Fabrication shops that weld gates, machine frames and trailer parts need a welding robot arm with a powered work positioner. They run it with their own staff and pay for its repairs, so worn parts must come off with hand tools and drives must be catalogue items. Long work is welded on both sides in one clamping, with the torch at any angle and no cable hanging where a jig can catch it. Spatter, grinding dust and splashed water are normal.

The maker is a machine builder with machining and sheet-metal shops. Its mills take nothing over 1 m long, and it cannot grind or lap gear teeth.

The arm goes on existing floor plates: four M16 anchors on a 300 mm square, and two 10 mm pins 356 mm apart on its diagonal. Wire is 1.2 mm, on spools of 270 x 100 mm. The torch is a bought air-cooled one with a 16 mm cable.

| Need | Target or limit |
|---|---|
| Stations a year | 400 |
| Load on the tool face, centre up to 100 mm beyond it | 6 kg |
| Reach, arm's upright axis to wrist | 1,450 mm |
| Work length that the torch covers | 1,700 mm |
| Work, centre within 100 mm of its turning axis | 500 kg |
| Clamping area | at least 1,700 x 700 mm |
| Clamping height | 750 to 950 mm |
| Free turning radius of the work above the positioner's bed | at least 650 mm |
| Half turn of the full load | at most 4 s |
| Torch rotation about its mount | at least 400° |
| Repeatability at the wire tip | ±0.2 mm |
| Welding current | 350 A, 40 % duty |
| Protection | IP54 |
| Supply | 220 V three-phase, 3 kVA |
| Heaviest single lift | 500 kg |
| Price without cabinets and welding source | 25,000 euros |

---

**Getting a cable through the arm**

Any torch angle at any point takes six axes. The torch cable settles the rest. Hung outside, it is cheap, but it swings into jigs and winds round the forearm within the 400° asked for. I run it from a feeder behind the elbow, through J4, between the two cheeks of a forked forearm, and out through J6. It is then only 935 long.

The 16 mm cable needs room to bend at the wrist, so J6 gets a clear bore of 45. I know of no small strain-wave unit with that bore, and a motor on the wrist would widen it at the seam. The J6 motor therefore sits in the forearm. A belt (14 to 40 teeth), a stock bevel pair (15 to 45) and a spur pair (17 to 83) turn a hollow flange, 41.8:1 in all. The price is a coupled axis: the J6 motor must also turn 2.86 times for each turn of J5.

J4 has a 27 bore. A PTFE liner of 18.5 outside keeps the torch cable off the four 4 mm motor leads beside it.

At J1 a motor on the axis would push all the lines outside. I use a hollow reducer, with the motor 102 off centre and a gear pair of 22 to 80. Four lines go up through a 42 bore and lie in a loop under the base's deck, which takes up ±165°.

**Reach, weight and torque**

J2 lies 150 ahead of J1, the lower arm is 580 long, and the wrist is 690 forward and 210 up from J3. Stretched out, that is 150 + 580 + 721 = 1,451.

I take 25 kg for the lower arm and 49 kg beyond it, payload and feeder included. These are estimates until parts are weighed. At full stretch J2 holds (49 x 0.90 + 25 x 0.29) x 9.81 = 504 N m. J5 holds the 6 kg at 0.24 m and the wrist's own weight, 17 N m.

| Axis | Needed, N m | Rated, N m | Motor at top speed, rpm |
|---|---|---|---|
| J1 | acceleration only | 490, peak 1,225 | 2,860 |
| J2 | 504 | 600 | 2,680 |
| J3 | 155 | 230 | 2,920 |
| J4 | 17 | 77 | 2,930 |
| J5 | 17 | 22 | 2,870 |
| J6 | 3.5 | 11 | 3,490 |
| E1 (work) | 530 | 600 | 1,210 |

The reducers limit J1, J2 and E1. J6 keeps its rated torque only up to 430°/s of its 500. At J1 the stretched arm is about 64 kg m², so the peak torque gives 19 rad/s². J1, J2 and E1 share one motor, and J2 and E1 one reducer, so the owner stocks fewer spares.

Base, turret and lower arm are ductile iron. An aluminium lower arm would take at most 45 N m off J2, less than a tenth of what it holds, and with under half the stiffness it would need thicker walls. The price aim decides for iron. Stress from the weight is under 10 MPa in its 7 mm walls. Elbow, forearm, wrist and side covers hang further out, and are aluminium A356.

All eight castings are sand-cast, since 400 a year does not pay for eight metal dies. That asks for 1.3° of draft, 2.5 of stock on most machined faces, and on the larger ones holes to bolt them to the mill, which are plugged later where they open a sealed room.

The J1 and J6 gears are hobbed and not lapped, so the teeth are thinned. J1 has 0.14 of play at a radius of 80, which is 0.14 / 80 / 32.54 x 1,450 = 0.08 at full reach. J6 has 0.07 at 33.2, or 0.12 at a contact tip 59 off its axis.

**Turning half a tonne without a large mill**

A single-ended positioner would hold 500 kg with its centre a metre out, a tipping moment of 4.9 kN m. With a tailstock each end carries half the weight, and the drive's bearings are spared most of that moment. The frame is of 80 x 80 x 4 tube with tapped strips on top, and open in the middle so that the torch reaches both sides. A spread load of 500 kg stresses its long sides by about 17 MPa and bends them 0.5.

The axis is at 868. That puts the clamping face at 850, and leaves 764 down to the deck.

The usual way to get two ends in line is to mill the bed after welding. It is 2,600 long and our mills stop at 1,000. So no face is milled after welding. The end plates and the E1 flange are milled loose. Plates and stands are set on shim packs of 0.5 to 6, in 16 mm holes round M12 screws, and the dowel holes are reamed only then. A self-aligning tail bearing takes the remaining error. This costs fitting time on every station.

Welding current must not return through bearings. Two 40 x 25 brushes run on a brass slip ring at the tail: 350 A / 20 cm² = 17.5 A/cm². Neither end's bearing is insulated, so the welding source has to watch the earth conductor and shut down on stray current.

**What meets a stop, a spark or a hand**

J1 to J3 have polyurethane buffers 3° beyond their range. At J1 they stand on a soft steel blade. A run-on at full speed bends the blade instead of the casting, and two M10 screws change it. The other axes have no stops, and rely on the drives' limits.

The feeder is at welding voltage. It stands on 16 of phenolic laminate that no screw passes through, and its motor clears the lower arm by 11.

Sheet parts are laser-cut and folded. Motors, reducers, bearings, seals, torch and feeder are bought.

**Building and repairing it**

The base takes the turret with its reducer, then the J1 motor from above. The turret's cable cover, J2 drive, lower arm, elbow, forearm and wrist follow, then the wrist's belts and side covers, the torch and the wire feed. The positioner is welded and painted; the head stand, frame and tail stand go on in that order, and only then are both stands pinned. The slip ring and the hoods come last.

The J2 and J3 motors sit outside, behind four screws each, J2's once the spool holder is off; the arm is propped first, since the brake comes off with the motor. Every motor lead has its own plug. At zero, a gauge pin or blade resets each axis after a motor change. Motors, reducers, belts and brushes come off with hand tools. The bearings of the J6 bevel stage are pressed or glued in, and a way to draw them without a press has still to be worked out. The floor plate's pins put a swapped arm back in place.

**Check against the brief**

| Target | Verdict |
|---|---|
| 6 kg | met on estimated masses; J2 is the tightest, 504 of 600 N m |
| Reach | met, 1,451 for 1,450 |
| Work length covered | met at the clamping face, turned toward the arm, see below; torch angles in real work to be tried |
| 500 kg | met, 490 N m and about 40 for the frame, of 600 |
| Clamping area, height | met, 1,924 x 806 for 1,700 x 700, at 850 within 750 to 950 |
| Turning radius | met, 764 to the deck for 650, with the arm parked clear |
| Half turn | met, about 3.2 s of 4, at 60°/s |
| Torch rotation | met, 440° for 400°; the torch cable twists with it and bends to a radius of 58 at the wrist with J5 at 90°, perhaps less at 140°, which its maker has yet to confirm, and its life is to be tested |
| ±0.2 mm | to be tested; the J1 and J6 gears use about half |
| 350 A | brushes sized for it; heating to be tested |
| IP54 | to be tested, once the E1 battery has a sealed box: its holder is open, and the hood over it has vents and leaves a gap of 5 round the reducer |
| 3 kVA | met with a cap, on assumed losses, to be tested. J1 to J3 at rated torque and full speed would deliver 3.2 kW, before losses, so the controller holds the shaft power of all motors together to 1.3 kW, which slows such moves to about a third. At an efficiency of 0.8 and a power factor of 0.7 that draws 1.3 / 0.56 = 2.3 kVA, and the 24 V supply takes another 0.4. A half turn of the work needs 0.7 kW at full speed, so it keeps within its 4 s while the arm stands still |
| 500 kg lift | met on estimates, 192 kg and 400 kg |
| Floor plate, spool | met: four holes of 18 for M16 on a 300 square, two of 10 H7 356 apart on its diagonal; the hub takes spools up to 103 wide, in a guard 336 across |
| Price | not costed; served by the iron arm, unlapped gears, stock bevels and shimmed joints |

The floor layout decides the work length. J1 stands 1,011 from the work's axis. Opposite the frame's head end, it would have the far end of the frame 2,173 away, and with the arm's back to the positioner, the 30° that J1 cannot turn to would cover some 540 of that axis. So the arm stands opposite the positioner's middle, which brings the frame's ends within 1,396 in plan.

J1's zero points along the positioner, and not at it. With every axis at zero the torch is held straight out, some 1,290 from J1. Toward the positioner that would be over the frame, where a tall jig stands in the way when an axis is reset. From the side, J1 covers the frame between 46° and 134° of its 165°. For a half turn of the largest work the arm parks at J1's zero: the work then passes 1,011 - 764 = 247 from J1, and at that height the arm and its cables take up some 200 on that side.

A torch that points straight down still falls short at those ends, so E1 turns the frame on edge, with the clamping face toward the arm. The face is then 1,029 from J1. The wire's end is 456 from the wrist centre along the J6 axis, so with that axis square to the face the wrist is 573 out, and at the ends of 1,700 it is √(573² + 850²) = 1,025 from J1 in plan. At the top of a 700 wide area, 768 above J2, the arm reaches 150 + √(1,301² - 768²) = 1,200. Other torch angles, in real work and between its clamps, are still to be tried.

Other weak spots remain. The wire conduit, 1,570 long, bows out beside the arm, where a tall jig can still catch it. The brief rules that out, so this need is missed as it stands, and a sprung retractor on the turret must draw the slack in, away from the work; its travel over the ranges of J2 and J3, and the drag that it puts on the wire, have to be worked out and tested. With the lower arm 80° back, its flank presses the harness loop to a bend of about 3 diameters, an estimate that needs a life test. Flexing cables usually need some 7.5, so before that test the turret's gland or the lower clip must move to widen the loop. The J2 buffers see 38 MPa at peak torque with the arm's weight behind it ((1,500 + 504) N m / 0.1005 m / 525 mm²), also to be tested; if their polyurethane isn't rated for that, they must be made larger. The tool flange has six M4 on a 65 circle, because the standard flange nearest in size has a centring bore of 40, less than the 45 needed here; other tools need an adapter.

The model below doesn't have the retractor, the wider harness loop or the sealed box for the E1 battery yet, and that holds up its release. The power cap is a controller setting, and must be in before the first station runs.

design.py (build123d, millimetres) builds the pieces and their assembly, and ends with product, the parts list, where each made piece names the folder of its shop programs. Its other words: bodies: what moves as one, the first standing still; joins: how the copies of a body hold; joints: a tree, each at 0 in the pose drawn; couples: gears, screws, belts and cables; cables: drawn only; order: each copy with the way it comes from, and how far; show: about six seconds of the product at work; stands: false if it is held, hung or bolted down; mounted: what a wall, door or bench holds; yearly: how many are made in a year; spec: the ratings, loads, sizes and flows of such a product; drives: what moves each axis; tools: tool points with their payload; unit: two parts of one bought reducer or screw; tolerances: datums, sizes and fits that matter, by piece. Part 1 of 6:

FILE: design.py
"""Six-axis hollow-wrist arc welding robot, 6 kg and 1,450 mm, with a head-and-tailstock frame positioner."""

import functools
import math

from build123d import *


# ---------------------------------------------------------------- axes
# The arm faces -x and its spool side is -y.
SHOULDER_X, SHOULDER_Z = -150, 450  # J2
ARM_LENGTH, ARM_LEAN = 580, 37.5  # J2 to J3, and degrees back from upright
ELBOW_RISE, FOREARM_LENGTH = 210, 690  # J3 up to the J4 line, and on to the wrist centre
FLANGE_DROP = 140  # wrist centre to the tool face
POSITIONER_AT, POSITIONER_TURN = (1300, 1011), 90  # the middle of its head end; it lies beside the arm, with the middle of its length opposite J1
E1_Z = 868
TRAVEL = {"J1": (-165, 165), "J2": (-150, 80), "J3": (-75, 125), "J4": (-170, 170), "J5": (-140, 115), "J6": (-220, 220), "E1": (-180, 180)}

# ---------------------------------------------------------------- shop
DRAFT = math.tan(math.radians(1.3))
STOCK = 2.5  # on faces that are machined after casting
LEAD_IN = 0.5
EDGE_BREAK = 0.5  # on cut edges that a hand meets
GASKET_SHEET, GASKET = 1.2, 1  # flat rubber as cut, and under its cover
CORD, SQUEEZED = {182: 2, 158: 2, 116: 2, 110: 2, 70: 1, 59: 1.5, 57: 1.5, 47: 1.5}, 0.8  # O-rings by the spigot that they ring, and what is left of the cord
SLIP, SNUG, TIGHT = 0.04, 0.02, 0.04  # under size where a shaft slides in, where a spigot locates, and where a bore takes a drawn cup
LIGHT = 0.01  # the press of a small or thin bearing ring
PITCH = {3: 0.5, 4: 0.7, 5: 0.8, 6: 1, 8: 1.25, 10: 1.5, 12: 1.75, 16: 2}
CLEAR = {3: 3.4, 4: 4.5, 5: 5.5, 6: 6.6, 8: 9, 10: 11, 12: 13.5, 16: 18}
HEAD = {3: 5.5, 4: 7, 5: 8.5, 6: 10, 8: 13, 10: 16, 12: 18}  # ISO 4762
SOCKET = {3: 2.5, 4: 3, 5: 4, 6: 5, 8: 6, 10: 8, 12: 10}
KEY = {3: (1.2, 1.4), 4: (1.5, 1.8), 5: (2, 2.3), 6: (2.5, 2.8)}  # DIN 6885, by width: how far it stands out of the shaft, and the depth of the hub's keyway
DOWEL = {4: 10, 6: 16, 10: 24}  # ISO 2338, by diameter: its length, half of which is in each piece
SLOT_PLAY = 0.5  # each way along the slot of a dowel that only clocks a piece
BACKLASH = {"J1": 0.07, "J6": 0.035}  # off the teeth of each wheel: fits and hardening may close the centres by 0.19 and 0.1 before a pair binds
ZERO_PIN, NOTCH = 8, (12, 3.2)  # at an axis's zero a gauge pin passes two holes, or a gauge blade of 3 drops into two notches
OVERRUN = 3  # degrees from the end of a range to the buffer

# ---------------------------------------------------------------- bought drives
# AC servo motors by flange size; stator, brake and length are measured back from the flange face.
MOTOR = {
    130: dict(corner=165, flange=12, spigot=110, pilot=5, pcd=145, screw=8, shaft=22, reach=55, key=6, stator=112, brake=154, length=200, cap=80, plug=30),
    80: dict(corner=104, flange=8, spigot=70, pilot=3, pcd=90, screw=6, shaft=19, reach=35, key=6, stator=112, brake=156, length=186, cap=66, plug=22),
    60: dict(corner=80, flange=7, spigot=50, pilot=3, pcd=70, screw=5, shaft=14, reach=30, key=5, stator=84, brake=120, length=142, cap=54, plug=16),
    40: dict(corner=54, flange=6, spigot=30, pilot=2.5, pcd=46, screw=4, shaft=8, reach=26, key=3, stator=62, brake=92, length=112, cap=38, plug=10),
}
# Two-stage cycloidal reducers with their own main bearings
REDUCER = {
    50: dict(rim=222, flange=18, pcd=204, bolts=8, screw=10, spigot=182, pilot=8, body=184, high=48, carrier=160, out=54, out_pcd=124, out_bolts=8, out_screw=10, bore=66, nose=0),
    60: dict(rim=196, flange=32, pcd=178, bolts=16, screw=8, spigot=158, pilot=7, body=158, high=53, carrier=132, out=60, out_pcd=100, out_bolts=8, out_screw=12, bore=38, nose=70),
    25: dict(rim=145, flange=24, pcd=131, bolts=12, screw=6, spigot=116, pilot=6, body=116, high=42, carrier=96, out=48, out_pcd=72, out_bolts=8, out_screw=8, bore=32, nose=50),
    10: dict(rim=140, flange=14, pcd=128, bolts=8, screw=6, spigot=114, pilot=28, body=112, high=21, carrier=92, out=30, out_pcd=62, out_bolts=6, out_screw=8, bore=44, nose=0),
}
SLEEVE = {50: dict(bore=54, face=36, d=92, pcd=78, bolts=6, screw=6), 10: dict(bore=35, face=35, d=70, pcd=60, bolts=4, screw=4)}  # hollow inputs
MOTOR_WALL, MOTOR_THREAD = 25, 10  # between a 130 motor and its reducer; the motor's screw holes stop short of the grease
J1_MODULE, J1_TEETH, J1_PINION_TEETH, J1_FACE = 2, 80, 22, 16
J1_MOTOR_X = J1_MODULE * (J1_TEETH + J1_PINION_TEETH) / 2
J6_MODULE, J6_TEETH, J6_PINION_TEETH = 0.8, 83, 17
J6_SHAFT_Y = -J6_MODULE * (J6_TEETH + J6_PINION_TEETH) / 2
# A stock bevel pair turns the drive of J6 from the J5 axis down to the pinion. "back" and "pin_at" are measured from where the axes cross
BEVEL_MODULE, BEVEL_FACE, BEVEL_BACKLASH = 1, 6, 0.03
BEVEL = {"wheel": dict(teeth=45, shift=-0.4, rim=4, back=17, bore=10, hub=25, pin=(3, 24), pin_at=14),
         "pinion": dict(teeth=15, shift=0.4, rim=1.3, back=29, bore=6, hub=12, pin=(2, 12), pin_at=26)}
BELT_PITCH, BELT_WIDTH, BELT_LAND, BELT_TOOTH, BELT_BACK, PULLEY_FACE = 5, 10, 0.42, 1.2, 0.6, 13  # T5
BELTS = {"J4": dict(motor=16, driven=48, belt=78), "J5": dict(motor=16, driven=20, belt=168), "J6": dict(motor=14, driven=40, belt=144)}  # teeth

# ---------------------------------------------------------------- base
BASE_R, BASE_HEIGHT, BASE_WALL = 161, 144, 9
ANCHOR_SQUARE, FOOT_REACH, FOOT_WIDTH, FOOT_HEIGHT = 300, 175, 72, 30
DECK_TOP, DECK_UNDER = 92, 76  # carries the J1 reducer
BOX_END, BOX_HALF, BOX_TOP = 283, 93, 128
BOX_BLEND, BOX_SHOULDER, BOX_RAMP = 40, 116, (218, 250)  # beside the curb the box is lower, and ramps up to its end
CURB_FROM, CURB_TO, CURB_HALF, CURB_TOP = 200, 280, 78, 157
WINDOW_WIDTH, WINDOW_HEIGHT, WINDOW_Z = 130, 80, 62  # for the connectors
PLATE_SCREWS = [(BOX_END, y, WINDOW_Z + z) for y in (-74, 0, 74) for z in (-48, 48)]
LID_SCREWS = [(x, y, CURB_TOP) for x in (CURB_FROM + 9, CURB_TO - 9) for y in (9 - CURB_HALF, CURB_HALF - 9)]
# The J1 stop stands in a pocket that takes the blow, on a pad in the box's roof
# Its buffers hold the drive's peak torque, 7 kN. At full speed (205 J) its soft blade bends at about 20 kN, and the block is changed
STOP_X, STOP_SEAT, STOP_PAD = 177.5, 118, 100
STOP_FOOT, STOP_HEAD, J1_BUFFER = (25, 84, 12), (16, 40), (20, 12, 16)  # the buffer's width and height, and its thickness in the middle
J1_LUG_HALF, J1_BUFFER_ANGLE = 13, 180 - TRAVEL["J1"][1] - OVERRUN
STOP_SCREWS = [(STOP_X, y, STOP_SEAT) for y in (-33, 33)]
J1_PILOT, LOCATING_PCD = 4, 356  # depth of the reducer's seat; two holes of 10 H7 under opposite feet take the floor plate's pins
BOTTOM_DEPTH, BOTTOM_SHEET = 8, 2  # the cover that shuts the harness room
BOTTOM_OUTLINE = [(0, 0, 156), (136, -99, -11), (268, -77, 11), (268, 77, 11), (136, 99, -11)]
BOTTOM_OPENING = [(0, 0, 134), (124, -77, -11), (246, -55, 11), (246, 55, 11), (124, 77, -11)]
BOTTOM_SCREW_R, BOTTOM_BOX_SCREWS = 146, [(x, y) for x in (196, 266) for y in (-77, 77)]
# Four lines pass the first axis and lie in a loop under the deck, which takes up its twist: (diameter, angle in the tube, radius and height of the loop)
J1_LINES = {"power": (14, 225, 132, 30), "signal": (10, 135, 110, 30), "welding": (14, -45, 132, 46), "gas": (6, 45, 110, 46)}
J1_LINE_R, LOOP_FROM, LOOP_TO = 11.3, 20, 292
LOOP_CLAMP_R, LOOP_CLAMP_SEAT, LOOP_CLAMP = 121, 79, (44, 16, 61)
DRAINS = [(0, -125), (0, 125), (-125, 0), (110, 62), (110, -62)]  # hold it down on the mill, and are plugged
BASE_EARTH = (20, -36, DECK_UNDER)
J1_TUBE, J1_TUBE_BORE, J1_COLLAR, J1_TUBE_TOP = 50, 42, 56, 232
DECK_BORE, J1_GLAND_BORE, J1_GLAND_SEAT, J1_GLAND_EARS = 46, 54, 238, 38

# ---------------------------------------------------------------- turret
TURRET_UNDER, TURRET_TOP, TURRET_R, RIM_R, RIM_TOP, PAD_Y = 146, 236, 149, 162, 163, 172
TURRET_ROOF = 220  # over the gear room
SHOULDER_R, SHOULDER_FROM, J2_SEAT = 98, -32, 35
J2_MOTOR_SEAT = J2_SEAT - MOTOR_WALL
# Grease goes in at a plug on a reducer's input side, and comes out beyond its discs: at a plug in its case, or through the J1 carrier. Plugs are (mouth, way)
J1_PLUG = (Vector(8, -53, J1_GLAND_SEAT), Vector(0, 0, 1))
J2_PLUG = (Vector(SHOULDER_X + SHOULDER_R + 1, 21, SHOULDER_Z), Vector(1, 0, 0))
J2_ZERO_R, J3_ZERO_R = 118, 98
# The stops of J2 and J3 are dowelled to the reducers' cases, and a lug on the lower arm meets each buffer with its whole face: at J2 with 9 MPa from the arm's weight and 28 from the drive's peak.
# Reducer; the buffer's inner radius, and its width, height and thickness; the lug's end; the way that the stop points on the reducer; screws and their counterbores; dowels
ARM_STOP = {"J2": dict(size=60, r=83, buffer=(35, 15, 24), lug=77, turn=78.75, screw=60, sunk=8.5, dowel=10, dowels_at=11.25),
            "J3": dict(size=25, r=64, buffer=(20, 16, 16), lug=64, turn=-90, screw=60, sunk=0, dowel=6, dowels_at=30)}
ARM_STOP_SHEET, LUG_HALF = 25, 10
POST_Y, POST_SCREWS = -134, [(14, 300), (2, 270)]
TURRET_BACK = 203
TURRET_HOLES = [(188, -28), (188, 28), (100, -82), (100, 82)]  # hold it down on the mill; under the cover, and clear of the grease
# Through the zero mark, the stop lug and the gusset wall, to hold it down on its side
TURRET_CROSS_HOLES = [(SHOULDER_X, -4, SHOULDER_Z + J2_ZERO_R), (-171, -14, 157), *((x, -90, 330 - x / 3) for x in (-8, 8, 24))]
COVER_SCREWS = [(TURRET_BACK, y, 227) for y in (-50, 0, 50)]
COVER_LEFT, COVER_RIGHT, COVER_TOP, COVER_BOTTOM, COVER_FRONT, COVER_SHEET = -102, 124, 305, 186, 38, 2
COVER_CHAMFER, COVER_WING, COVER_FOOT = 30, -32, (-62, 108, TURRET_TOP - 2)  # the wing that carries the harness reaches forward, and stands on a foot
HARNESS_GLAND, WELD_GLAND, SADDLE, COVER_EARTH = (78, 96), (182, 212), (8, 280), (160, 273)  # x, y on the cover's top; x, z on its side
HARNESS, GLAND_BORE, GLAND_FLANGE, GLAND_SCREWS = 20, 30, (44, 44, 5), [(x, y) for x in (-16, 16) for y in (-16, 16)]
HARNESS_PLUG, HARNESS_BORE = 24, 36  # the square plug, 34 over its corners, passes the hole under each gland
GLAND_HEIGHT, GLAND_SPIGOT = 9, 2  # a flat gland, so that the harness has room to bend away under the lower arm when that leans right back

# ---------------------------------------------------------------- lower arm: its z runs from J2 to J3
ARM_OUTLINE = [(0, 0, 87), (-1603, 235, 1700), (0, ARM_LENGTH, 66), (-835, 300, -800)]
ARM_INNER, ARM_SHOULDER, ARM_OUTER, ARM_CHAMFER, ARM_WALL = 97, 140, 168, 30, 7
ARM_J2_FLOOR, ARM_J3_FLOOR, J2_ZERO_FACE = 111, 104, 94.5
ARM_CLIPS = [(36, 135), (40, 280), (32, 425)]
ARM_DRAINS = [(-15, 76), (2, 80), (2, 518), (34, 518)]  # drain the pockets, and hold it down on the mill
ARM_EARTH = (0, ARM_J2_FLOOR, -24)
# The screw's seat, the spacer, and the clip's turn: the lower one points toward the turret's gland, which eases the loop at J2
HARNESS_CLIPS = [((21, ARM_J2_FLOOR, 70), "Long clip spacer", -35), ((27, ARM_J3_FLOOR, 497), "Clip spacer", 0)]
P_CLIP_SPACERS, P_CLIP_LEGS, P_CLIP_AXIS = {"Clip spacer": 10, "Long clip spacer": 15}, 2.2, (18.5, 12.8)

# ---------------------------------------------------------------- elbow: origin on J3
BARREL_R, BARREL_FRONT, BARREL_BACK = 78.5, -223, -22
ELBOW_R, ELBOW_FROM, J3_SEAT, J3_MOTOR_SEAT = 75, -30, 32, -2
J4_SEAT, J4_MOTOR_SEAT, BELT_FLOOR, CASE_END = -197, -63, -55, -155
J4_BEARING, J4_BEARING_SEAT = (50, 65, 7), 12  # its outer ring floats 1 off the seat's floor, since the reducer alone places the drive tube
J4_TUBE, J4_TUBE_BORE, J4_CARRIER_BORE = 32, 27, 34
# In that tube a liner keeps the torch cable from the four leads of the wrist's motors, and a bush at each end grips liner and leads
TORCH_CABLE, LINER, LINER_FROM, WRIST_LEAD = 16, (17, 18.5, 295), 425, 4  # the liner's bore, outside and length
WRIST_LEAD_R, WRIST_LEAD_ANGLES = (LINER[1] + J4_TUBE_BORE) / 4, (36, 72, 108, 144)
COIL_FROM, COIL_PITCH, COIL_RADII = 5, 4.5, (26, 42)  # behind the elbow each lead lies in a flat coil, which winds up and opens with J4
J4_SEAL, J4_MOTOR_HOLE = (J4_TUBE - 1.2, 42, 4), 7.5  # the seal has no spring, and its lip is stretched over the tube; the motor shifts 1.25 each way in its holes, to tension the belt
CASE_SCREWS = [(BARREL_BACK, y, ELBOW_RISE + s * z) for y, z in ((CASE_END + 8, 38), (-70, 39), (0, 53), (46, 27)) for s in (-1, 1)]
JUNCTION_FROM, JUNCTION_TO, JUNCTION_UNDER, JUNCTION_SIDE, GLAND_SIDE = -188, -50, 96, -74, 56
TERMINAL_X, TERMINAL_Z, TERMINAL_SIZE = -119, 129, (124, 56, 36)
TERMINAL_SCREWS = [(TERMINAL_X + x, JUNCTION_SIDE, TERMINAL_Z + z) for x in (-55, 55) for z in (-21.5, 21.5)]
ELBOW_GLAND, WRIST_GLAND = (-92, GLAND_SIDE, 121), (JUNCTION_TO - 2, -50, 121)
J3_PLUG, ELBOW_SPARE_HOLE = (Vector(0, J3_MOTOR_SEAT, 47), Vector(0, -1, 0)), (45, ELBOW_FROM, 62)
SHELF_Z, SHELF_PADS = 92, (14, 62)
SHELF_SCREWS, SHELF_DOWELS = [(x, y) for x in SHELF_PADS for y in (-15, 15)], [(x, 0) for x in SHELF_PADS]  # the dowels keep the feeder on the J4 axis and off the lower arm

# ---------------------------------------------------------------- forearm: origin on the wrist centre
FOREARM_END, FOREARM_FLANGE = FOREARM_LENGTH + BARREL_FRONT - 1, 18
J4_FACE = FOREARM_LENGTH + J4_SEAT - REDUCER[10]["out"]
CHEEK_OUTLINE = [(0, 0, 63), (86, -90, -60), (262, -51, -60), (446, 21, 12), (446, 64, 12), (386, 70, 30), (252, 41, 60), (64, 213, -150)]
CHEEK_INNER, CHEEK_FLOOR, CHEEK_RIM, CHEEK_WALL = 57, 66, 80, 8
BELLY_HALF, BELLY_CONE = 64, (355, 73)  # from there the belly swells toward the flange, to that radius
CHEEK_HOLES = [(78, -6), (78, 36), (225, 26), (225, 68)]  # through both cheeks, under the covers: bolt it to the mill's fixture, and are plugged
SIDE_SCREWS = [(-55, -10), (-5, -56), (54, -30), (279, 16), (450, 17), (450, 68), (260, 94), (35, 56)]
SIDE_COVER_TOP, SIDE_COVER_SEAT, SIDE_COVER_WALL = 98, 88, 4
SCALLOP, SCALLOP_OUT, SIDE_COVER_BOSS = 14, 3, 10  # each screw lies in a scallop that opens toward the edge; the boss inside is concentric with it, and clear of the belt
WRIST_BELT_Y, J4_BELT_X = 81, -46
WRIST_MOTOR_Z, MOTOR_PLATE = 56, (84, 52, 3)
MOTOR_PLATE_SCREWS = [(x, z) for x in (-33, 33) for z in (-17, 17)]
J5_UNIT = dict(rim=96, flange=5, pcd=87, bolts=8, screw=3, body=76, out=39.5, carrier=66, out_pcd=54, out_bolts=12, dowel=20, shaft=12, key=4)  # strain wave, size 20
ZERO_PLATE, ZERO_PLATE_AT = (16, 18, 2), (-61, 68, 0)
ZERO_PLATE_SCREWS = [(2, v) for v in (-5, 5)]
SUPPORT_BORE, SUPPORT_BEARING = 80, (50, 65, 7)  # in the other cheek

# ---------------------------------------------------------------- wrist: origin on the wrist centre
WRIST_R, WRIST_TOP, WRIST_UNDER, WRIST_SEAM = 58, -73, -119, -105
WRIST_PLUGS = [(Vector(side * (WRIST_R - 1), 0, -97), Vector(side, 0, 0)) for side in (-1, 1)]  # on both sides of the J6 gear
EAR_R, EAR_INNER, EAR_OUTER = 43, 22, -50.5
WRIST_FLAT, WRIST_FLAT_Y = (52, 14), CHEEK_INNER - 3  # milled across the top rim, which passes the right cheek at the ends of J5's range
J6_BORE, J6_BEARING, J6_SEAL, NEEDLE = 45, (60, 90, 13), (50, 62, 7), (10, 14, 10)
J6_GEAR_Z = WRIST_UNDER + J6_BEARING[2]
# Bevel housing and trunnion are screwed into the left ear together, and their sizes count from the wrist centre along the J5 axis
BEVEL_BOX = dict(body=62, rim=78, flange=3, pcd=70, bolts=4, screw=3)
HOUSING_END, HOUSING_FLOOR, HOUSING_TOP, HOUSING_DOWEL = 13.5, 16.5, BEVEL_BOX["flange"] - EAR_OUTER, BEVEL_BOX["pcd"] / 2
TRUNNION_FLANGE, TRUNNION_SPIGOT = 4.5, (56, 2.5)
WHEEL_BEARING, INPUT_BEARING, BEVEL_SHIM = (10, 19, 5), (10, 22, 6), (10, 13, 0.5)  # the shim is picked to set the mesh
WHEEL_SEAT, INPUT_SEAT = -BEVEL["wheel"]["back"] - BEVEL_SHIM[2], BEVEL["pinion"]["back"] - J6_SHAFT_Y
INPUT_PIN, PIN_WAY, PIN_WAY_WALL = BEVEL["pinion"]["pin_at"] - J6_SHAFT_Y, 4, 1  # the pin is driven in through a hole in the trunnion
INPUT_FLANGE, INPUT_PCD, J6_PULLEY_WEB = (30, 83.5, 87), 22, 2.5  # diameter, from and to
CAP_PCD, CLAMP_PCD, TOOL_PCD = 104, 53, 65
TOOL_DOWEL_ANGLE = 15  # on the bolt circle; it clocks the torch
GUIDE_RING, GUIDE_RING_LIP = 56, 1

# ---------------------------------------------------------------- wire feed
SPOOL_X, SPOOL_Z, SPOOL_D, SPOOL_WIDTH, SPOOL_Y, COIL_R = 65, 475, 270, 100, -165, 98
POST_SHEET, GUIDE_SHEET, GUARD_SHEET, GUARD_R, GUARD_WIDTH = 8, 5, 3, 168, 122
GUARD_FROM, GUARD_TO = 43, 303  # degrees; it is open toward the back
HUB_PCD = 76
GUIDE_ANGLE, GUIDE_REACH, GUIDE_FROM, GUIDE_TO, GUIDE_TAB, GUIDE_WIRE = 42, 217, -136, -42, 100, -105
SHELF_SIZE, SHELF_SHEET, INSULATOR_SIZE = (-12, 222, 90), 8, (148, 102, 16)
TRAY_FROM, TRAY_TO, TRAY_HALF, TRAY_DEPTH, TRAY_SHEET = 50, 247, 58, 29, 3
FEEDER_X = 172
TRAY_Z = SHELF_Z + SHELF_SHEET + INSULATOR_SIZE[2]
INSULATOR_SCREWS = [(FEEDER_X + x, y) for x in (-35, 35) for y in (-25, 25)]
FEEDER_SCREWS = [(FEEDER_X + x, y) for x in (-65, 65) for y in (-40, 40)]
VALVE_X, VALVE_Y = 32, -34

# ---------------------------------------------------------------- positioner: x across, y along its axis
BED_WIDTH, BED_LENGTH, TUBE, TUBE_WALL, TUBE_CORNER = 552, 2600, 80, 4, 8
PLATE, PAD_SIZE, PAD_X, PADS = 20, (155, 100), 265, 4
BED_TOP = PLATE + TUBE
TUBE_CAP, DECK_SHEET, FOOT_PLATE = 4, 4, 250
COLUMN_SIZE, COLUMN_WALL, COLUMN_CORNER, COLUMN_Y, COLUMN_HEIGHT = (300, 200), 6, 12, 120, 555
CABLE_HOLE, CABLE_HOLE_Z = 58, 58
TOP_PLATE = (336, 292)
TOP_Z = BED_TOP + PLATE + COLUMN_HEIGHT + PLATE
GUSSET_FOOT, GUSSET_TOP, GUSSET_HEIGHT, GUSSET_SHEET = 104, 66, 302, 12
HOOD_WIDTH, HOOD_CHAMFER, HOOD_FROM, HOOD_TO, HOOD_SHEET = 298, 40, 8, 286, 2
HOOD_HEIGHT, HOOD_SLOT = {"Head": 298, "Tail": 268}, {"Head": 168, "Tail": 136}  # each slot leaves 5 all round, for setting the stand
HOOD_BACK_SHEET = 3
HOOD_SCREWS = [(x, HOOD_TO - 22) for x in (-128, 128)]
# Nothing that is welded gives the positioner its axis. The end plates and the E1 flange are milled as loose pieces; plates and stands are set in line on shim packs,
# in bolt holes with 2 of play each way, and their dowel holes are reamed only then. Shims, pads
SHIM_PACK, SETTING_HOLE = (13, 28, 3), 16  # a pack is made up to between 0.5 and 6
END_PLATE_WIDTH, END_PLATE_TOP, END_PLATE_BACK = 206, 945, 320
END_FACING, END_FACE, END_COUNTERBORE = 1, 140, (30, 4)
FRAME_PAD = (END_PLATE_WIDTH, TUBE - 2 * TUBE_CORNER, 15)
FRAME_WIDTH, FRAME_FROM, FRAME_UNDER, STRIP = 806, END_PLATE_BACK + SHIM_PACK[2] + FRAME_PAD[2], 760, 10
FRAME_LENGTH, FRAME_DROP = BED_LENGTH - 2 * FRAME_FROM, E1_Z - FRAME_UNDER - TUBE / 2
PAD_SCREWS, PAD_DOWELS = [(x, z) for x in (-82, 82) for z in (-18, 18)], [(x, 0) for x in (-48, 48)]
SPINDLE_FACE = END_PLATE_BACK - PLATE + END_FACING
STAND_FACE, STAND_SHEET, FLANGE_SHEET = SPINDLE_FACE - REDUCER[60]["out"], 25, MOTOR_WALL + 2 * STOCK
FLANGE_BACK = STAND_FACE - MOTOR_WALL - STOCK
STAND_BACK = {"Head": FLANGE_BACK - STAND_SHEET, "Tail": STAND_FACE - STAND_SHEET}
STAND_WIDTH, STAND_TOP, STAND_FOOT, STAND_RIB, RIB_REACH = 204, {"Head": 102, "Tail": 80}, (272, 150, 12), 12, 88
STAND_FOOT_Y, STAND_FOOT_Z = STAND_FACE + 6 - STAND_FOOT[1] / 2, TOP_Z + SHIM_PACK[2]
STAND_SCREWS, STAND_DOWELS = [(x, y) for x in (-120, 120) for y in (-59, 59)], [(x, 0) for x in (-120, 120)]
FLANGE_SCREWS, FLANGE_DOWELS = [(x, z) for x in (-72, 72) for z in (-88, 88)], [(x, -62) for x in (-90, 90)]
E1_PLUG, E1_ZERO = (Vector(STAND_WIDTH / 2, 0, 11), Vector(1, 0, 0)), (92, 50)
# Under each hood, on the top plate: earth lug, connection block and its screws, and the battery of E1
COLUMN_EARTH, COLUMN_BLOCK_AT, COLUMN_BLOCK_SIZE, E1_BATTERY = (50, 66), (-84, 32), (96, 28, 24), (100, 40)
COLUMN_BLOCK_HOLES = [(x, 0) for x in (-42, 42)]
COLUMN_DRAIN = (166, 90)
SLIP_RING, BRUSH_SIZE, BRUSH_ANGLE, BRUSH_Y = (80, 46, 10), (40, 25), 38, 141  # diameter, length and end wall; two brushes carry 18 A a cm2
BRUSH_SCREWS = [(x, -28) for x in (-24, 24)]
TAIL_SHAFT, TAIL_BOLTS = 50, 111

X, Y, Z = Vector(1, 0, 0), Vector(0, 1, 0), Vector(0, 0, 1)
ORIGIN = Vector(0, 0, 0)


# ================================================================ sketching
def at_x(x):
    return Plane.YZ.offset(x)


def at_y(y):
    return Plane.XZ.offset(-y)


def at_z(z):
    return Plane.XY.offset(z)


def polar(r, degrees):
    return r * math.cos(math.radians(degrees)), r * math.sin(math.radians(degrees))


def rounded(corners):
    """Corners (u, v) or (u, v, radius), anticlockwise, as the circles that the outline wraps."""
    points, circles = [Vector(c[0], c[1]) for c in corners], []
    for k, corner in enumerate(corners):
        a, b = (points[k] - points[k - 1]).normalized(), (points[(k + 1) % len(points)] - points[k]).normalized()
        r = math.copysign(corner[2] if len(corner) > 2 else 0, a.cross(b).Z)
        centre = points[k] + Z.cross(a + b) * (r / (1 + a.dot(b)))
        circles.append((centre.X, centre.Y, r))
    return circles


def oblong(u0, u1, v0, v1, r=0):
    return rounded([(u0, v0, r), (u1, v0, r), (u1, v1, r), (u0, v1, r)])


def centred(width, height, r=0, u=0, v=0):
    return oblong(u - width / 2, u + width / 2, v - height / 2, v + height / 2, r)


def outline(plane, circles, inset=0):
    """The face whose edge wraps circles (u, v, radius) anticlockwise; a negative radius is a hollow."""
    circles = [(Vector(u, v), r - inset) for u, v, r in circles]
    if len(circles) == 1:
        return Face(Wire.make_circle(circles[0][1], plane.shift_origin(plane.from_local_coords(circles[0][0]))))
    sides = []
    for (a, ra), (b, rb) in zip(circles, circles[1:] + circles[:1]):
        along, lean = (b - a).normalized(), (ra - rb) / (b - a).length
        sides.append(along * lean + along.cross(Z) * math.sqrt(1 - lean ** 2))
    edges, place = [], plane.from_local_coords
    for k, (centre, r) in enumerate(circles):
        before, after, (following, r_next) = sides[k - 1], sides[k], circles[(k + 1) % len(circles)]
        if r:
            sweep = math.degrees(math.atan2(before.cross(after).Z, before.dot(after))) % math.copysign(360, r)
            edges.append(Edge.make_three_point_arc(*(place(centre + before.rotate(Axis.Z, sweep * f) * r) for f in (0, 0.5, 1))))
        edges.append(Edge.make_line(place(centre + after * r), place(following + after * r_next)))
    return Face(Wire(edges))


def prism(at, circles, start, end, inset=0):
    return Solid.extrude(outline(at(start), circles, inset), at(end).origin - at(start).origin)


def stepped(at, circles, steps):
    """An outline carried through (level, inset) steps."""
    return Solid.make_loft([outline(at(level), circles, inset).outer_wire() for level, inset in steps], ruled=True)


def drafted(at, circles, *levels, full=None, inset=0):
    """An outline at full size on one level, and drafted away from it."""
    full = levels[0] if full is None else full
    return stepped(at, circles, [(level, inset + DRAFT * abs(level - full)) for level in sorted({*levels, *[full] * (min(levels) < full < max(levels))})])


def spun(profile, origin=ORIGIN, way=Z):
    """A body of revolution; profile is (radius, height) or (radius, height, corner radius), anticlockwise."""
    frame = Plane(origin, z_dir=way)
    return Solid.revolve(outline(Plane(origin, x_dir=frame.x_dir, z_dir=-frame.y_dir), rounded(profile)), 360, Axis(origin, way))


def roofed(x0, x1, z0, z1, half):
    """A block whose four sides are drafted both ways from y = 0, and that has these sizes at its ends."""
    return drafted(at_y, oblong(x0, x1, z0, z1, 2), -half, half, full=0, inset=-DRAFT * half)


def rod(start, way, d, length):
    return Solid.make_cylinder(d / 2, length, Plane(Vector(start), z_dir=way))


def ring(centre, way, pcd, count, start=0):
    """Points on a bolt circle; angles count from x, or from y about the x axis."""
    u, v = (Y, Z) if abs(way.X) else (X, Z) if abs(way.Y) else (X, Y)
    return [Vector(centre) + u * a + v * b for a, b in (polar(pcd / 2, start + 360 * k / count) for k in range(count))]


def cut(*solids):
    add(list(solids), mode=Mode.SUBTRACT)


# ================================================================ machined features
# Each one cuts the part that is being built and notes its sizes in FEATURES. "way" points to the tool.
FEATURES = []


def mill(face, way, height):
    """A flat or a pocket: all that stands over the face."""
    FEATURES.append(dict(kind="mill", face=face, way=way, height=height))
    cut(Solid.extrude(face, way * height))


def spot(points, way, d, height):
    """Round flats or counterbores, with their floors at the points."""
    FEATURES.append(dict(kind="spot", points=[Vector(p) for p in points], way=way, d=d, height=height))
    cut(*(rod(p, way, d, height) for p in points))


def seat(mouth, way, d, depth):
    """An H7 bore with a lead-in."""
    FEATURES.append(dict(kind="seat", points=[Vector(mouth)], way=way, d=d, depth=depth))
    cut(spun([(0, -depth), (d / 2, -depth), (d / 2, -LEAD_IN), (d / 2 + LEAD_IN, 0), (0, 0)], mouth, way))


def sealed_seat(mouth, way, d, depth):
    """A seat with a step at its mouth, in which the unit's flange squeezes an O-ring."""
    step = SQUEEZED * CORD[d]
    spot([Vector(mouth) - way * step], way, d + 2.8 * CORD[d], step)
    seat(Vector(mouth) - way * step, way, d, depth - step)


def drill(points, way, d, depth, ream=False):
    FEATURES.append(dict(kind="ream" if ream else "drill", points=[Vector(p) for p in points], way=way, d=d, depth=depth))
    cut(*(rod(p, -way, d, depth) for p in points))


def dowel_slot(at, toward, way, d, depth):
    """As wide as its dowel, and pointing at the pilot or dowel that centres the piece."""
    floor = outline(Plane(Vector(at) - way * depth, x_dir=Vector(at) - Vector(toward), z_dir=way), [(-SLOT_PLAY, 0, d / 2), (SLOT_PLAY, 0, d / 2)])
    FEATURES.append(dict(kind="slot", face=floor, way=way, d=d, depth=depth))
    cut(Solid.extrude(floor, way * depth))


def hole_and_slot(points, way, d, depth):
    """For two dowels that stand in another piece."""
    first, second = points
    drill([first], way, d, depth, ream=True)
    dowel_slot(second, first, way, d, depth)


def break_edges(part, way, level):
    """Chamfers the rim of the outermost face on that level."""
    face = max((f for f in part.faces().filter_by(GeomType.PLANE) if f.normal_at().dot(way) > 0.9999 and abs(f.center().dot(way) * sum(way) - level) < 0.01), key=lambda f: f.outer_wire().length)
    FEATURES.append(dict(kind="edges", face=face, way=way))
    chamfer(face.outer_wire().edges(), EDGE_BREAK)


def tap(points, way, d, depth, through=False):
    """Metric coarse threads; a blind one is drilled three pitches deeper."""
    core, deep = round(d - PITCH[d] + 0.01, 1), depth + 3 * PITCH[d]
    FEATURES.append(dict(kind="tap", points=[Vector(p) for p in points], way=way, d=d, depth=depth, core=core, deep=deep, through=through))
    blind = [(0, -deep - 0.18 * core), (core / 2, -deep), (core / 2, -depth), (d / 2, -depth), (d / 2, 0), (0, 0)]
    cut(*(rod(p, -way, d, depth) if through else spun(blind, p, way) for p in points))


def grease_port(port, depth):
    mouth, way = port
    drill([mouth + way * 3], way, 5, depth + 3)
    tap([mouth + way * 3], way, 6, 14)


def notch(floor, way, along, depth):
    """A zero mark, of which half runs out over the edge."""
    mill(outline(Plane(Vector(floor), x_dir=along, z_dir=way), centred(*NOTCH, NOTCH[1] / 2 - 0.05)), way, depth)


def case_bolts(size, centre, way):
    return ring(centre, way, REDUCER[size]["pcd"], REDUCER[size]["bolts"], 180 / REDUCER[size]["bolts"])


def output_bolts(size, centre, way):
    return ring(centre, way, REDUCER[size]["out_pcd"], REDUCER[size]["out_bolts"])


def output_dowel(size, centre, way, side=1):
    """Between two bolts of the output's ring. A reducer sees its link from behind, so its own hole is on side -1."""
    return ring(centre, way, REDUCER[size]["out_pcd"], 1, side * 180 / REDUCER[size]["out_bolts"])


def clock(size, centre, way):
    """The slot in a link for the dowel of its reducer."""
    dowel_slot(*output_dowel(size, centre, way), centre, way, 6, DOWEL[6] / 2 + 1)


def motor_bolts(size, centre, way):
    return ring(centre, way, MOTOR[size]["pcd"], 4, 45)


def pitch_radius(teeth):
    return teeth * BELT_PITCH / (2 * math.pi)


def belt_span(joint):
    """The distance between the pulleys at which the belt of that joint is taut."""
    teeth = BELTS[joint]
    small, large, span = pitch_radius(teeth["motor"]), pitch_radius(teeth["driven"]), 100
    for _ in range(20):
        lean = math.asin((large - small) / span)
        span = (teeth["belt"] * BELT_PITCH - math.pi * (large + small) - 2 * lean * (large - small)) / (2 * math.cos(lean))
    return span


def pulley_tip(teeth):
    return pitch_radius(teeth) - BELT_LAND - 0.08


J4_MOTOR_Y = -belt_span("J4")
J5_MOTOR_X, J6_MOTOR_X = (math.sqrt(belt_span(joint) ** 2 - WRIST_MOTOR_Z ** 2) for joint in ("J5", "J6"))
J2_FACE, J3_FACE = J2_SEAT + REDUCER[60]["out"], J3_SEAT + REDUCER[25]["out"]  # the outputs, which carry the lower arm
BOTTOM_SCREWS = [polar(BOTTOM_SCREW_R, 45 * k) for k in range(1, 8)] + BOTTOM_BOX_SCREWS
TOOL_DOWEL = (*polar(TOOL_PCD / 2, TOOL_DOWEL_ANGLE), 0)


# ================================================================ castings
# Each casting is drawn as it leaves the sand, with draft and stock; make_...() machines it.
def box_shoulders(inset=0):
    """What is left off both top edges of the connector box."""
    start, end = (x + inset / 4 for x in BOX_RAMP)
    low, high = BOX_SHOULDER - inset, BOX_TOP + 2 - inset
    ramp = rounded([(60, low), (start, low, 20), (end + 10, high + 10 * (high - low) / (end - start)), (end + 10, CURB_TOP), (60, CURB_TOP)])
    return prism(at_y, ramp, -BASE_R, BASE_R) - drafted(at_z, centred(3 * BOX_END, 2 * (CURB_HALF + 1 - inset), 8), low - 1, CURB_TOP + 1)


@functools.cache
def base_body():
    low, top = -STOCK, BASE_HEIGHT + STOCK
    lean = DRAFT * (top - low)
    half = FOOT_WIDTH / 2
    tip = FOOT_REACH * math.sqrt(2)
    foot = rounded([(140, -half, 4), (tip - half, -half, 8), (tip, 0, 22), (tip - half, half, 8), (140, half, 4)])
    with BuildPart() as base:
        add(spun([(0, low), (BASE_R, low), (BASE_R - lean, top), (0, top)]))
        with BuildPart(mode=Mode.PRIVATE) as lug:  # a foot with a rib along each side
            add(drafted(at_z, foot, low, FOOT_HEIGHT))
            for side in (-1, 1):
                add(drafted(at_z, centred(66, 10, 3, 173, side * (half - 6.5)), FOOT_HEIGHT - 5, 58))
            cut(prism(at_y, rounded([(150, 56), (204, FOOT_HEIGHT + 0.5), (215, FOOT_HEIGHT + 0.5), (215, 70), (130, 70), (130, 56)]), -50, 50))
        add([lug.part.rotate(Axis.Z, 45 + 90 * k) for k in range(4)])
        add(drafted(at_z, centred(30, 36, 5, -BASE_R + 8), low, 26))  # datum pad
        with BuildPart(mode=Mode.PRIVATE) as box:  # it blends into the drum
            corners = [(BOX_END - 3, side * (BOX_HALF - 6), 8) for side in (-1, 1)]
            across = BOX_HALF + 2 + BOX_BLEND
            along = math.sqrt((BASE_R + BOX_BLEND) ** 2 - across ** 2)
            add(drafted(at_z, [(0, 0, BASE_R - 1), (along, -across, -BOX_BLEND), *corners, (along, across, -BOX_BLEND)], low, BOX_TOP + 1.5))
            sides = box.faces().sort_by(Axis.Z)[1:-1]
            cut(box_shoulders())
            fillet([edge for edge in box.edges() if edge.bounding_box().min.Z > BOX_SHOULDER - 1 and min(side.distance_to(edge @ 0.5) for side in sides) < 0.01
                    and edge.center().X > 110 and abs((edge % 0.5).Z) < 0.6], 4)
        add(box.part)
        add(drafted(at_z, oblong(CURB_FROM, CURB_TO, -CURB_HALF, CURB_HALF, 8), BOX_TOP - 2, CURB_TOP + STOCK))
        inner = BASE_R - lean - BASE_WALL  # the well for the reducer
        rim = DECK_TOP + J1_PILOT + STOCK
        cut(spun([(0, DECK_TOP + STOCK), (76, DECK_TOP + STOCK), (77, rim), (87, rim), (92, DECK_TOP - 4), (inner - 2, DECK_TOP - 4, 6), (inner, top), (0, top)]))
    return base.part


@functools.cache
def base_core():
    """The room for the harness under the deck, and the inside of the connector box"""
    low, inner = -STOCK, BASE_R - BASE_WALL
    with BuildPart() as core:
        add(prism(at_z, oblong(110, BOX_END - 8, 10 - BOX_HALF, BOX_HALF - 10, 8), low - 1, BOX_TOP - 11))
        cut(rod((0, 0, low - 1), Z, 2 * BASE_R, BOX_TOP), box_shoulders(BASE_WALL + 1))
        add(spun([(0, low - 1), (inner, low - 1), (inner - 3, DECK_UNDER + 1, 6), (86, DECK_UNDER + 1), (80, DECK_UNDER - STOCK), (0, DECK_UNDER - STOCK)]))
        add(prism(at_z, oblong(120, 190, -70, 70, 8), low - 1, DECK_UNDER))
        cut(prism(at_z, centred(48, STOP_FOOT[1] + 10, 8, STOP_X - 4), STOP_PAD, BOX_TOP))
        cut(*(rod((x, y, low), Z, 20, 24) for x, y in BOTTOM_SCREWS))
        add(drafted(at_z, oblong(CURB_FROM + 9, CURB_TO - 9, 17 - CURB_HALF, CURB_HALF - 17, 8), BOX_TOP - 12, CURB_TOP + STOCK + 20))
        add(prism(at_x, centred(WINDOW_WIDTH, WINDOW_HEIGHT, 12, 0, WINDOW_Z), BOX_END - 12, BOX_END + 6))
        add(drafted(at_z, oblong(BOX_END + 1.5, BOX_END + 35, -72, 72, 4), low, WINDOW_Z + 46) - base_body())
        add(drafted(at_z, oblong(-inner - 4, BOX_END + 35, -inner - 4, inner + 4, 20), low, low - 30))
    return core.part


@functools.cache
def base_casting():
    with BuildPart() as base:
        add(base_body())
        cut(base_core())
    return base.part

def make_base():
    anchors = ring((0, 0, FOOT_HEIGHT - 1.5), Z, ANCHOR_SQUARE * math.sqrt(2), 4, 45)
    with BuildPart() as base:
        add(base_casting())
        mill(outline(at_z(0), oblong(-FOOT_REACH - 5, BOX_END + 10, -FOOT_REACH - 5, FOOT_REACH + 5)), -Z, STOCK + 1)
        mill(outline(at_z(BOTTOM_DEPTH), BOTTOM_OUTLINE) - outline(at_z(BOTTOM_DEPTH), BOTTOM_OPENING), -Z, BOTTOM_DEPTH)
        tap([(x, y, BOTTOM_DEPTH) for x, y in BOTTOM_SCREWS], -Z, 4, 9)
        spot([(0, 0, DECK_UNDER)], -Z, 150, STOCK + 1)
        tap([BASE_EARTH], -Z, 5, 9)
        spot([(*polar(LOOP_CLAMP_R, LOOP_TO), LOOP_CLAMP_SEAT)], -Z, 52, 6)
        tap([(*polar(LOOP_CLAMP_R, LOOP_TO), LOOP_CLAMP_SEAT)], -Z, 6, 11, through=True)
        drill(ring(ORIGIN, Z, LOCATING_PCD, 2, 45), -Z, 10, 14, ream=True)
        drill([(p.X, p.Y, 0) for p in anchors], -Z, CLEAR[16], FOOT_HEIGHT + 1)
        mill(outline(at_z(BASE_HEIGHT), [(0, 0, BASE_R + 4)]), Z, STOCK + 1)
        mill(outline(at_z(CURB_TOP), oblong(CURB_FROM - 5, CURB_TO + 5, -CURB_HALF - 5, CURB_HALF + 5)), Z, STOCK + 1)
        for level in (BASE_HEIGHT, CURB_TOP):
            break_edges(base, Z, level)
        notch((0, BASE_R - 1, BASE_HEIGHT - 3), Z, Y, 3)
        spot([(0, 0, DECK_TOP + J1_PILOT)], Z, 184, STOCK + 1)
        seat((0, 0, DECK_TOP + J1_PILOT), Z, REDUCER[50]["carrier"], J1_PILOT)
        mill(outline(at_z(STOP_SEAT), centred(STOP_FOOT[0] + 11, STOP_FOOT[1] + 0.1, 5.5, STOP_X)), Z, 13)
        spot(anchors, Z, 32, 6)
        spot([(0, 0, DECK_UNDER - 1)], Z, DECK_BORE, DECK_TOP - DECK_UNDER + 1)
        seat((0, 0, DECK_TOP), Z, J1_COLLAR, 5)
        drill(output_bolts(50, (0, 0, DECK_TOP), Z), Z, CLEAR[10], DECK_TOP - DECK_UNDER)
        clock(50, (0, 0, DECK_TOP), Z)
        drill(output_dowel(50, (0, 0, DECK_TOP), Z, -1), Z, 14, DECK_TOP - DECK_UNDER)  # for the grease outlet
        tap(LID_SCREWS, Z, 5, 10)
        tap(STOP_SCREWS, Z, 10, STOP_SEAT - STOP_PAD, through=True)
        drill([(x, y, DECK_TOP) for x, y in DRAINS], Z, 8, DECK_TOP - DECK_UNDER + 1)
        for way in (Z, -Z):  # the face for the connector plate, half from each side
            mill(outline(at_z(WINDOW_Z), oblong(BOX_END, BOX_END + 22, -BOX_HALF - 14, BOX_HALF + 14, 10.5)), way, 70)
        in_bosses = [(x, y, z) for x, y, z in PLATE_SCREWS if y and z < WINDOW_Z]  # these two end in the bosses of the bottom cover's screws
        tap(in_bosses, X, 5, 10.5)
        tap([at for at in PLATE_SCREWS if at not in in_bosses], X, 5, 12, through=True)
    return base.part


UPRIGHT = [(SHOULDER_X, SHOULDER_Z, SHOULDER_R + 1), (-196, 221, 7), (-58, 221, 10)]


@functools.cache
def turret_body():
    """The turret's outside."""
    low = TURRET_UNDER - STOCK / 2
    def plan(z, front, middle, back):
        return outline(at_z(z), rounded([(-270, front[0]), (-205, front[0] - 1, 30), (-115, middle[0], 60), (-20, back[0]), (-20, back[1]), (-110, middle[1], 60), (-205, front[1] + 1, 30), (-270, front[1])])).outer_wire()
    left, right = SHOULDER_FROM, J2_SEAT + STOCK + 1.5
    slim = (left + 2, right - 2), (left - 2, right + 1), (left - 2, right + 1)
    with BuildPart() as turret:
        add(spun([(0, low - 8), (RIM_R, low - 8), (RIM_R, RIM_TOP, 3), (TURRET_R + 1, RIM_TOP + 7, 6), (TURRET_R, TURRET_TOP - 1, 24), (0, TURRET_TOP + 6)]) & roofed(-200, 200, low, 300, RIM_R + 1))
        # the upright flares from the shoulder ring down to the drum
        flare = Solid.make_loft([plan(205, (-24, 66), (-96, 92), (-116, 100)), plan(348, (-30, 36), (-66, 42), (-88, 44)),
                                 plan(364, *slim), plan(560, *slim)], ruled=True)
        add(drafted(at_y, UPRIGHT, -125, 125, full=0) & flare)
        add(drafted(at_y, centred(44, 44, 5, SHOULDER_X, SHOULDER_Z + J2_ZERO_R - 13), -3, 20, full=0))  # zero block
        # a gusset wall on the spool side ends in the boss for the spool post
        add(drafted(at_y, rounded([(-70, 225, 6), (34, 225, 6), (34, 332, 12), (-70, 372, 6)]), -72, -88))
        add(drafted(at_y, rounded([(-20, 252, 8), (30, 252, 8), (30, 318, 8), (-8, 318, 8)]), -80, -PAD_Y))  # cast long, as a foot for the first set-up
        add(drafted(at_y, oblong(30, TURRET_BACK + 4, 215, TURRET_TOP + 5, 5), -70, 70, full=0))  # bed of the J1 motor
        add(drafted(at_y, oblong(-37, 37, 157, 185, 6), -PAD_Y, PAD_Y, full=0))  # pads on the rim
        add(drafted(at_y, rounded([(-186, low - 2, 3), (-140, low - 2, 3), (-140, 222, 3), (-178, 222, 3), (-180, 178, 6), (-186, 174, 4)]), -J1_LUG_HALF, J1_LUG_HALF, full=0))  # J1 stop lug, and its rib up to the upright
    return turret.part


@functools.cache
def turret_cores():
    """The rooms in the turret, each with its print: gear room, hollow of the upright, pocket in the front, recess for the J2 motor."""
    low = TURRET_UNDER - STOCK / 2
    with BuildPart() as under:
        add(spun([(116, low - 9), (142, low - 9), (140, TURRET_ROOF + 3, 12), (117, TURRET_ROOF + 3, 6)]))
        cut(prism(at_z, oblong(60, 160, -66, 66), low - 9, TURRET_TOP))
        add(spun([(0, low - 9), (88, low - 9), (88, 178, 4), (107, 182, 6), (107, TURRET_ROOF, 6), (0, TURRET_ROOF)]))
        add(prism(at_z, [(J1_MOTOR_X, 0, 28), (60, 0, 36)], 166, TURRET_ROOF - 1))
        cut(*(rod(p, Z, 22, 10) for p in motor_bolts(130, (J1_MOTOR_X, 0, TURRET_ROOF - 6), Z)))  # bosses under the motor's screws
        add(spun([(0, low - 45), (142, low - 45), (142, low + 2), (0, low + 2)]) & roofed(-200, 200, low - 40, 300, 143) - turret_body())
    with BuildPart() as back:
        add(drafted(at_y, oblong(-76, 90, TURRET_TOP - 6, 400, 5), -72, 10, full=0) - turret_body())
        sections = {TURRET_TOP + 1: [(-160, -42), (-112, -70), (-46, -70), (-46, 70), (-112, 64), (-160, 54)], 338: [(-170, -28), (-118, -50), (-40, -58), (-40, 32), (-118, 31), (-170, 27)]}
        add(Solid.make_loft([outline(at_z(z), rounded([(*c, 8) for c in corners])).outer_wire() for z, corners in sections.items()], ruled=True))
    with BuildPart() as front:
        add(Solid.make_loft([outline(at_z(z), oblong(-260, x, y0, y1, 5)).outer_wire() for z, x, y0, y1 in ((226, -176, -14, 52), (372, -214, -12, 14))], ruled=True))
        add(drafted(at_y, rounded([(-290, 218, 6), (-209, 218, 6), (-241, 380, 6), (-290, 380, 6)]), -22, 60, full=0))
    recess = (drafted(at_y, [(SHOULDER_X, SHOULDER_Z, 88)], -120, J2_MOTOR_SEAT - STOCK, full=0)
              + drafted(at_y, [(SHOULDER_X, SHOULDER_Z, SHOULDER_R + 4)], -120, SHOULDER_FROM + 3, full=0))
    return under.part, back.part - recess, front.part, recess


@functools.cache
def turret_casting():
    with BuildPart() as turret:
        add(turret_body())
        for core in turret_cores():
            cut(core)
    return turret.part


def make_turret():
    j1, j2, motor = REDUCER[50], REDUCER[60], MOTOR[130]
    def shoulder(y):
        return Vector(SHOULDER_X, y, SHOULDER_Z)
    with BuildPart() as turret:
        add(turret_casting())
        spot([(0, 0, TURRET_UNDER)], -Z, 2 * RIM_R + 52, 12)
        break_edges(turret, -Z, TURRET_UNDER)
        notch((0, RIM_R, TURRET_UNDER + 3), -Z, Y, 3)
        sealed_seat((0, 0, TURRET_UNDER), -Z, j1["spigot"], j1["pilot"] + 2)
        spot([(0, 0, TURRET_TOP + 9)], -Z, J1_GLAND_BORE, TURRET_TOP + 9 - TURRET_ROOF + 1)
        seat((0, 0, TURRET_ROOF), -Z, 72, 8)  # shaft seal 50 x 72 x 8
        tap(case_bolts(50, (0, 0, TURRET_UNDER), Z), -Z, j1["screw"], 20)
        mill(outline(at_z(TURRET_TOP), centred(136, 136, 11, J1_MOTOR_X + 2)), Z, 7)
        mill(outline(at_z(COVER_FOOT[2]), oblong(-108, 108, 96, 140, 10.5)), Z, 5)  # for the vise and the cover's foot
        tap([COVER_FOOT], Z, 6, 12, through=True)
        mill(outline(at_z(J1_GLAND_SEAT), centred(J1_GLAND_BORE + 10, 2 * J1_GLAND_EARS + 44, 10.5)), Z, 5)
        tap([(0, side * J1_GLAND_EARS, J1_GLAND_SEAT) for side in (-1, 1)], Z, 4, 7)
        drill([(x, y, TURRET_TOP + 6) for x, y in TURRET_HOLES], Z, 7, 28)
        sealed_seat((J1_MOTOR_X, 0, TURRET_TOP), Z, motor["spigot"], motor["pilot"] + 1)
        spot([(J1_MOTOR_X, 0, TURRET_ROOF - 2)], Z, 52, 13)
        tap(motor_bolts(130, (J1_MOTOR_X, 0, TURRET_TOP), Z), Z, motor["screw"], MOTOR_THREAD)
        spot([shoulder(J2_SEAT)], Y, j2["rim"] + 6, 12)
        sealed_seat(shoulder(J2_SEAT), Y, j2["spigot"], j2["pilot"] + 1)
        tap(case_bolts(60, shoulder(J2_SEAT), Y), Y, j2["screw"], 16)
        spot([shoulder(J2_MOTOR_SEAT)], -Y, motor["corner"] + 4, STOCK + 1)
        sealed_seat(shoulder(J2_MOTOR_SEAT), -Y, motor["spigot"], MOTOR_WALL - j2["pilot"])
        tap(motor_bolts(130, shoulder(J2_MOTOR_SEAT), Y), -Y, motor["screw"], MOTOR_THREAD)
        mill(outline(at_y(POST_Y), oblong(-24, 34, 249, 322)), -Y, PAD_Y + POST_Y + 1)
        tap([(x, POST_Y, z) for x, z in POST_SCREWS], -Y, 10, 18)
        for side in (-1, 1):
            tap([(x, side * PAD_Y, 170) for x in (-16, 16)], Y * side, 8, 12)
        drill(TURRET_CROSS_HOLES, -Y, 7, 28)
        drill([(SHOULDER_X, -3, SHOULDER_Z + J2_ZERO_R)], -Y, ZERO_PIN, 24, ream=True)
        drill([(SHOULDER_X + x, -3, SHOULDER_Z + J2_ZERO_R) for x in (-14, 14)], -Y, 4, 24)
        mill(outline(at_z(212), oblong(TURRET_BACK, TURRET_BACK + 22, -84, 84, 10.5)), Z, 30)
        tap(COVER_SCREWS, X, 6, 12)
        grease_port(J1_PLUG, 20)
        grease_port(J2_PLUG, 45)
    return turret.part


def arm_pockets(start, end, inset=0):
    """The open pockets over the two bolt rings."""
    return [drafted(at_y, [(0, 0, 75), (45, 78, 22), (-2, 78, 22)], start[0], end, full=start[0] + 30, inset=inset),
            drafted(at_y, [(0, ARM_LENGTH, 55), (-8, ARM_LENGTH - 84, 18), (34, ARM_LENGTH - 84, 18)], start[1], end, full=start[1] + 30, inset=inset)]


def stop_lug(axis, z, middle):
    """Its flanks are radial, and in the middle of the axis's range it stands opposite the stop."""
    stop = ARM_STOP[axis]
    inner, outer = stop["r"], stop["r"] + stop["buffer"][0] + 3
    corners = [polar(r, middle + side * LUG_HALF) for r, side in ((inner, -1), (outer, -1), (outer, 1), (inner, 1))]
    return drafted(at_y, rounded([(u, z + v, 2) for u, v in corners]), ARM_INNER, stop["lug"])


@functools.cache
def lower_arm_body():
    side_view = rounded([(60, -100), (120, -100), (ARM_SHOULDER - 1, 45, 60), (ARM_OUTER + 4, 112), (ARM_OUTER + 4, 462), (ARM_SHOULDER - 1, 520, 60), (113, 660), (60, 660)])
    with BuildPart() as arm:
        add(stepped(at_y, ARM_OUTLINE, [(ARM_INNER, 0), (ARM_SHOULDER, DRAFT * (ARM_SHOULDER - ARM_INNER)), (ARM_OUTER, ARM_CHAMFER)]))
        add(prism(at_x, side_view, -120, 120), mode=Mode.INTERSECT)
        add(drafted(at_y, [(0, 0, 67)], ARM_INNER, J2_FACE - STOCK))
        add(drafted(at_y, [(0, ARM_LENGTH, 50)], ARM_INNER, J3_FACE - STOCK))
        add(drafted(at_y, centred(30, 42, 5, 0, ARM_LENGTH - J3_ZERO_R - 12), ARM_INNER, 63))  # zero block for J3
        add(drafted(at_y, [(0, J2_ZERO_R, 12), (0, J2_ZERO_R - 16, 12)], ARM_INNER, J2_ZERO_FACE))  # zero boss for J2
        add([stop_lug("J2", 0, 180 - ARM_STOP["J2"]["turn"] + sum(TRAVEL["J2"]) / 2), stop_lug("J3", ARM_LENGTH, ARM_STOP["J3"]["turn"] - sum(TRAVEL["J3"]) / 2)])
    return arm.part


@functools.cache
def lower_arm_core():
    """The duct for the harness, from pocket to pocket, with a print over each."""
    with BuildPart() as core:
        add(stepped(at_y, ARM_OUTLINE, [(ARM_INNER + ARM_WALL, ARM_WALL + 1), (ARM_SHOULDER - 3, ARM_WALL + 1), (ARM_OUTER - ARM_WALL, ARM_CHAMFER + 2)]))
        add(prism(at_x, rounded([(ARM_INNER, 88), (ARM_SHOULDER, 88), (ARM_OUTER, 120), (ARM_OUTER, 454), (ARM_SHOULDER - 4, 490, 8), (ARM_INNER, 490)]), -120, 120), mode=Mode.INTERSECT)
        add(arm_pockets((ARM_J2_FLOOR + STOCK, ARM_J3_FLOOR + STOCK), ARM_OUTER + 35))
    return core.part


@functools.cache
def lower_arm_casting():
    with BuildPart() as arm:
        add(lower_arm_body())
        cut(lower_arm_core())
    return arm.part


def make_lower_arm():
    with BuildPart() as arm:
        add(lower_arm_casting())
        for size, z, face, floor, flat in ((60, 0, J2_FACE, ARM_J2_FLOOR, 126), (25, ARM_LENGTH, J3_FACE, ARM_J3_FLOOR, 92)):
            unit = REDUCER[size]
            spot([(0, face, z)], -Y, unit["carrier"] + 8, STOCK + 1)
            seat((0, face, z), -Y, unit["nose"], 7)
            drill(output_bolts(size, (0, face, z), Y), -Y, CLEAR[unit["out_screw"]], floor - face + STOCK)
            clock(size, (0, face, z), -Y)
            spot([(0, floor, z)], Y, flat, STOCK + 1)
        mill(outline(at_y(ARM_INNER + 28), oblong(-24, 24, -106, 1 - ARM_OUTLINE[0][2], 7.5)), -Y, 29)  # where the gate was
        drill([(x, ARM_INNER, z) for x, z in ARM_DRAINS], -Y, 7, ARM_J2_FLOOR + STOCK - ARM_INNER)
        tap([(0, 63, ARM_LENGTH - J3_ZERO_R - z) for z in (12, 23)], -Y, 5, 10)
        drill([(0, 63, ARM_LENGTH - J3_ZERO_R)], -Y, ZERO_PIN, 14, ream=True)
        drill([(0, J2_ZERO_FACE, J2_ZERO_R)], -Y, ZERO_PIN, ARM_INNER + ARM_WALL + 1 - J2_ZERO_FACE, ream=True)
        drill([(0, J2_ZERO_FACE, J2_ZERO_R - 14)], -Y, 4, ARM_INNER + ARM_WALL + 1 - J2_ZERO_FACE)
        for at, spacer, turn in HARNESS_CLIPS:
            spot([at], Y, 18, STOCK + 1)
            tap([at], Y, 6, at[1] - ARM_INNER, through=True)
        tap([ARM_EARTH], Y, 5, ARM_J2_FLOOR - J2_FACE - 7, through=True)
        tap([(x, ARM_OUTER, z) for x, z in ARM_CLIPS], Y, 6, ARM_WALL + 3, through=True)
    return arm.part


BELT_ROOM = [(0, ELBOW_RISE, 47), (-48, ELBOW_RISE + 52, -20), (-140, ELBOW_RISE + 27, 8), (-140, ELBOW_RISE - 27, 8), (-48, ELBOW_RISE - 52, -20)]
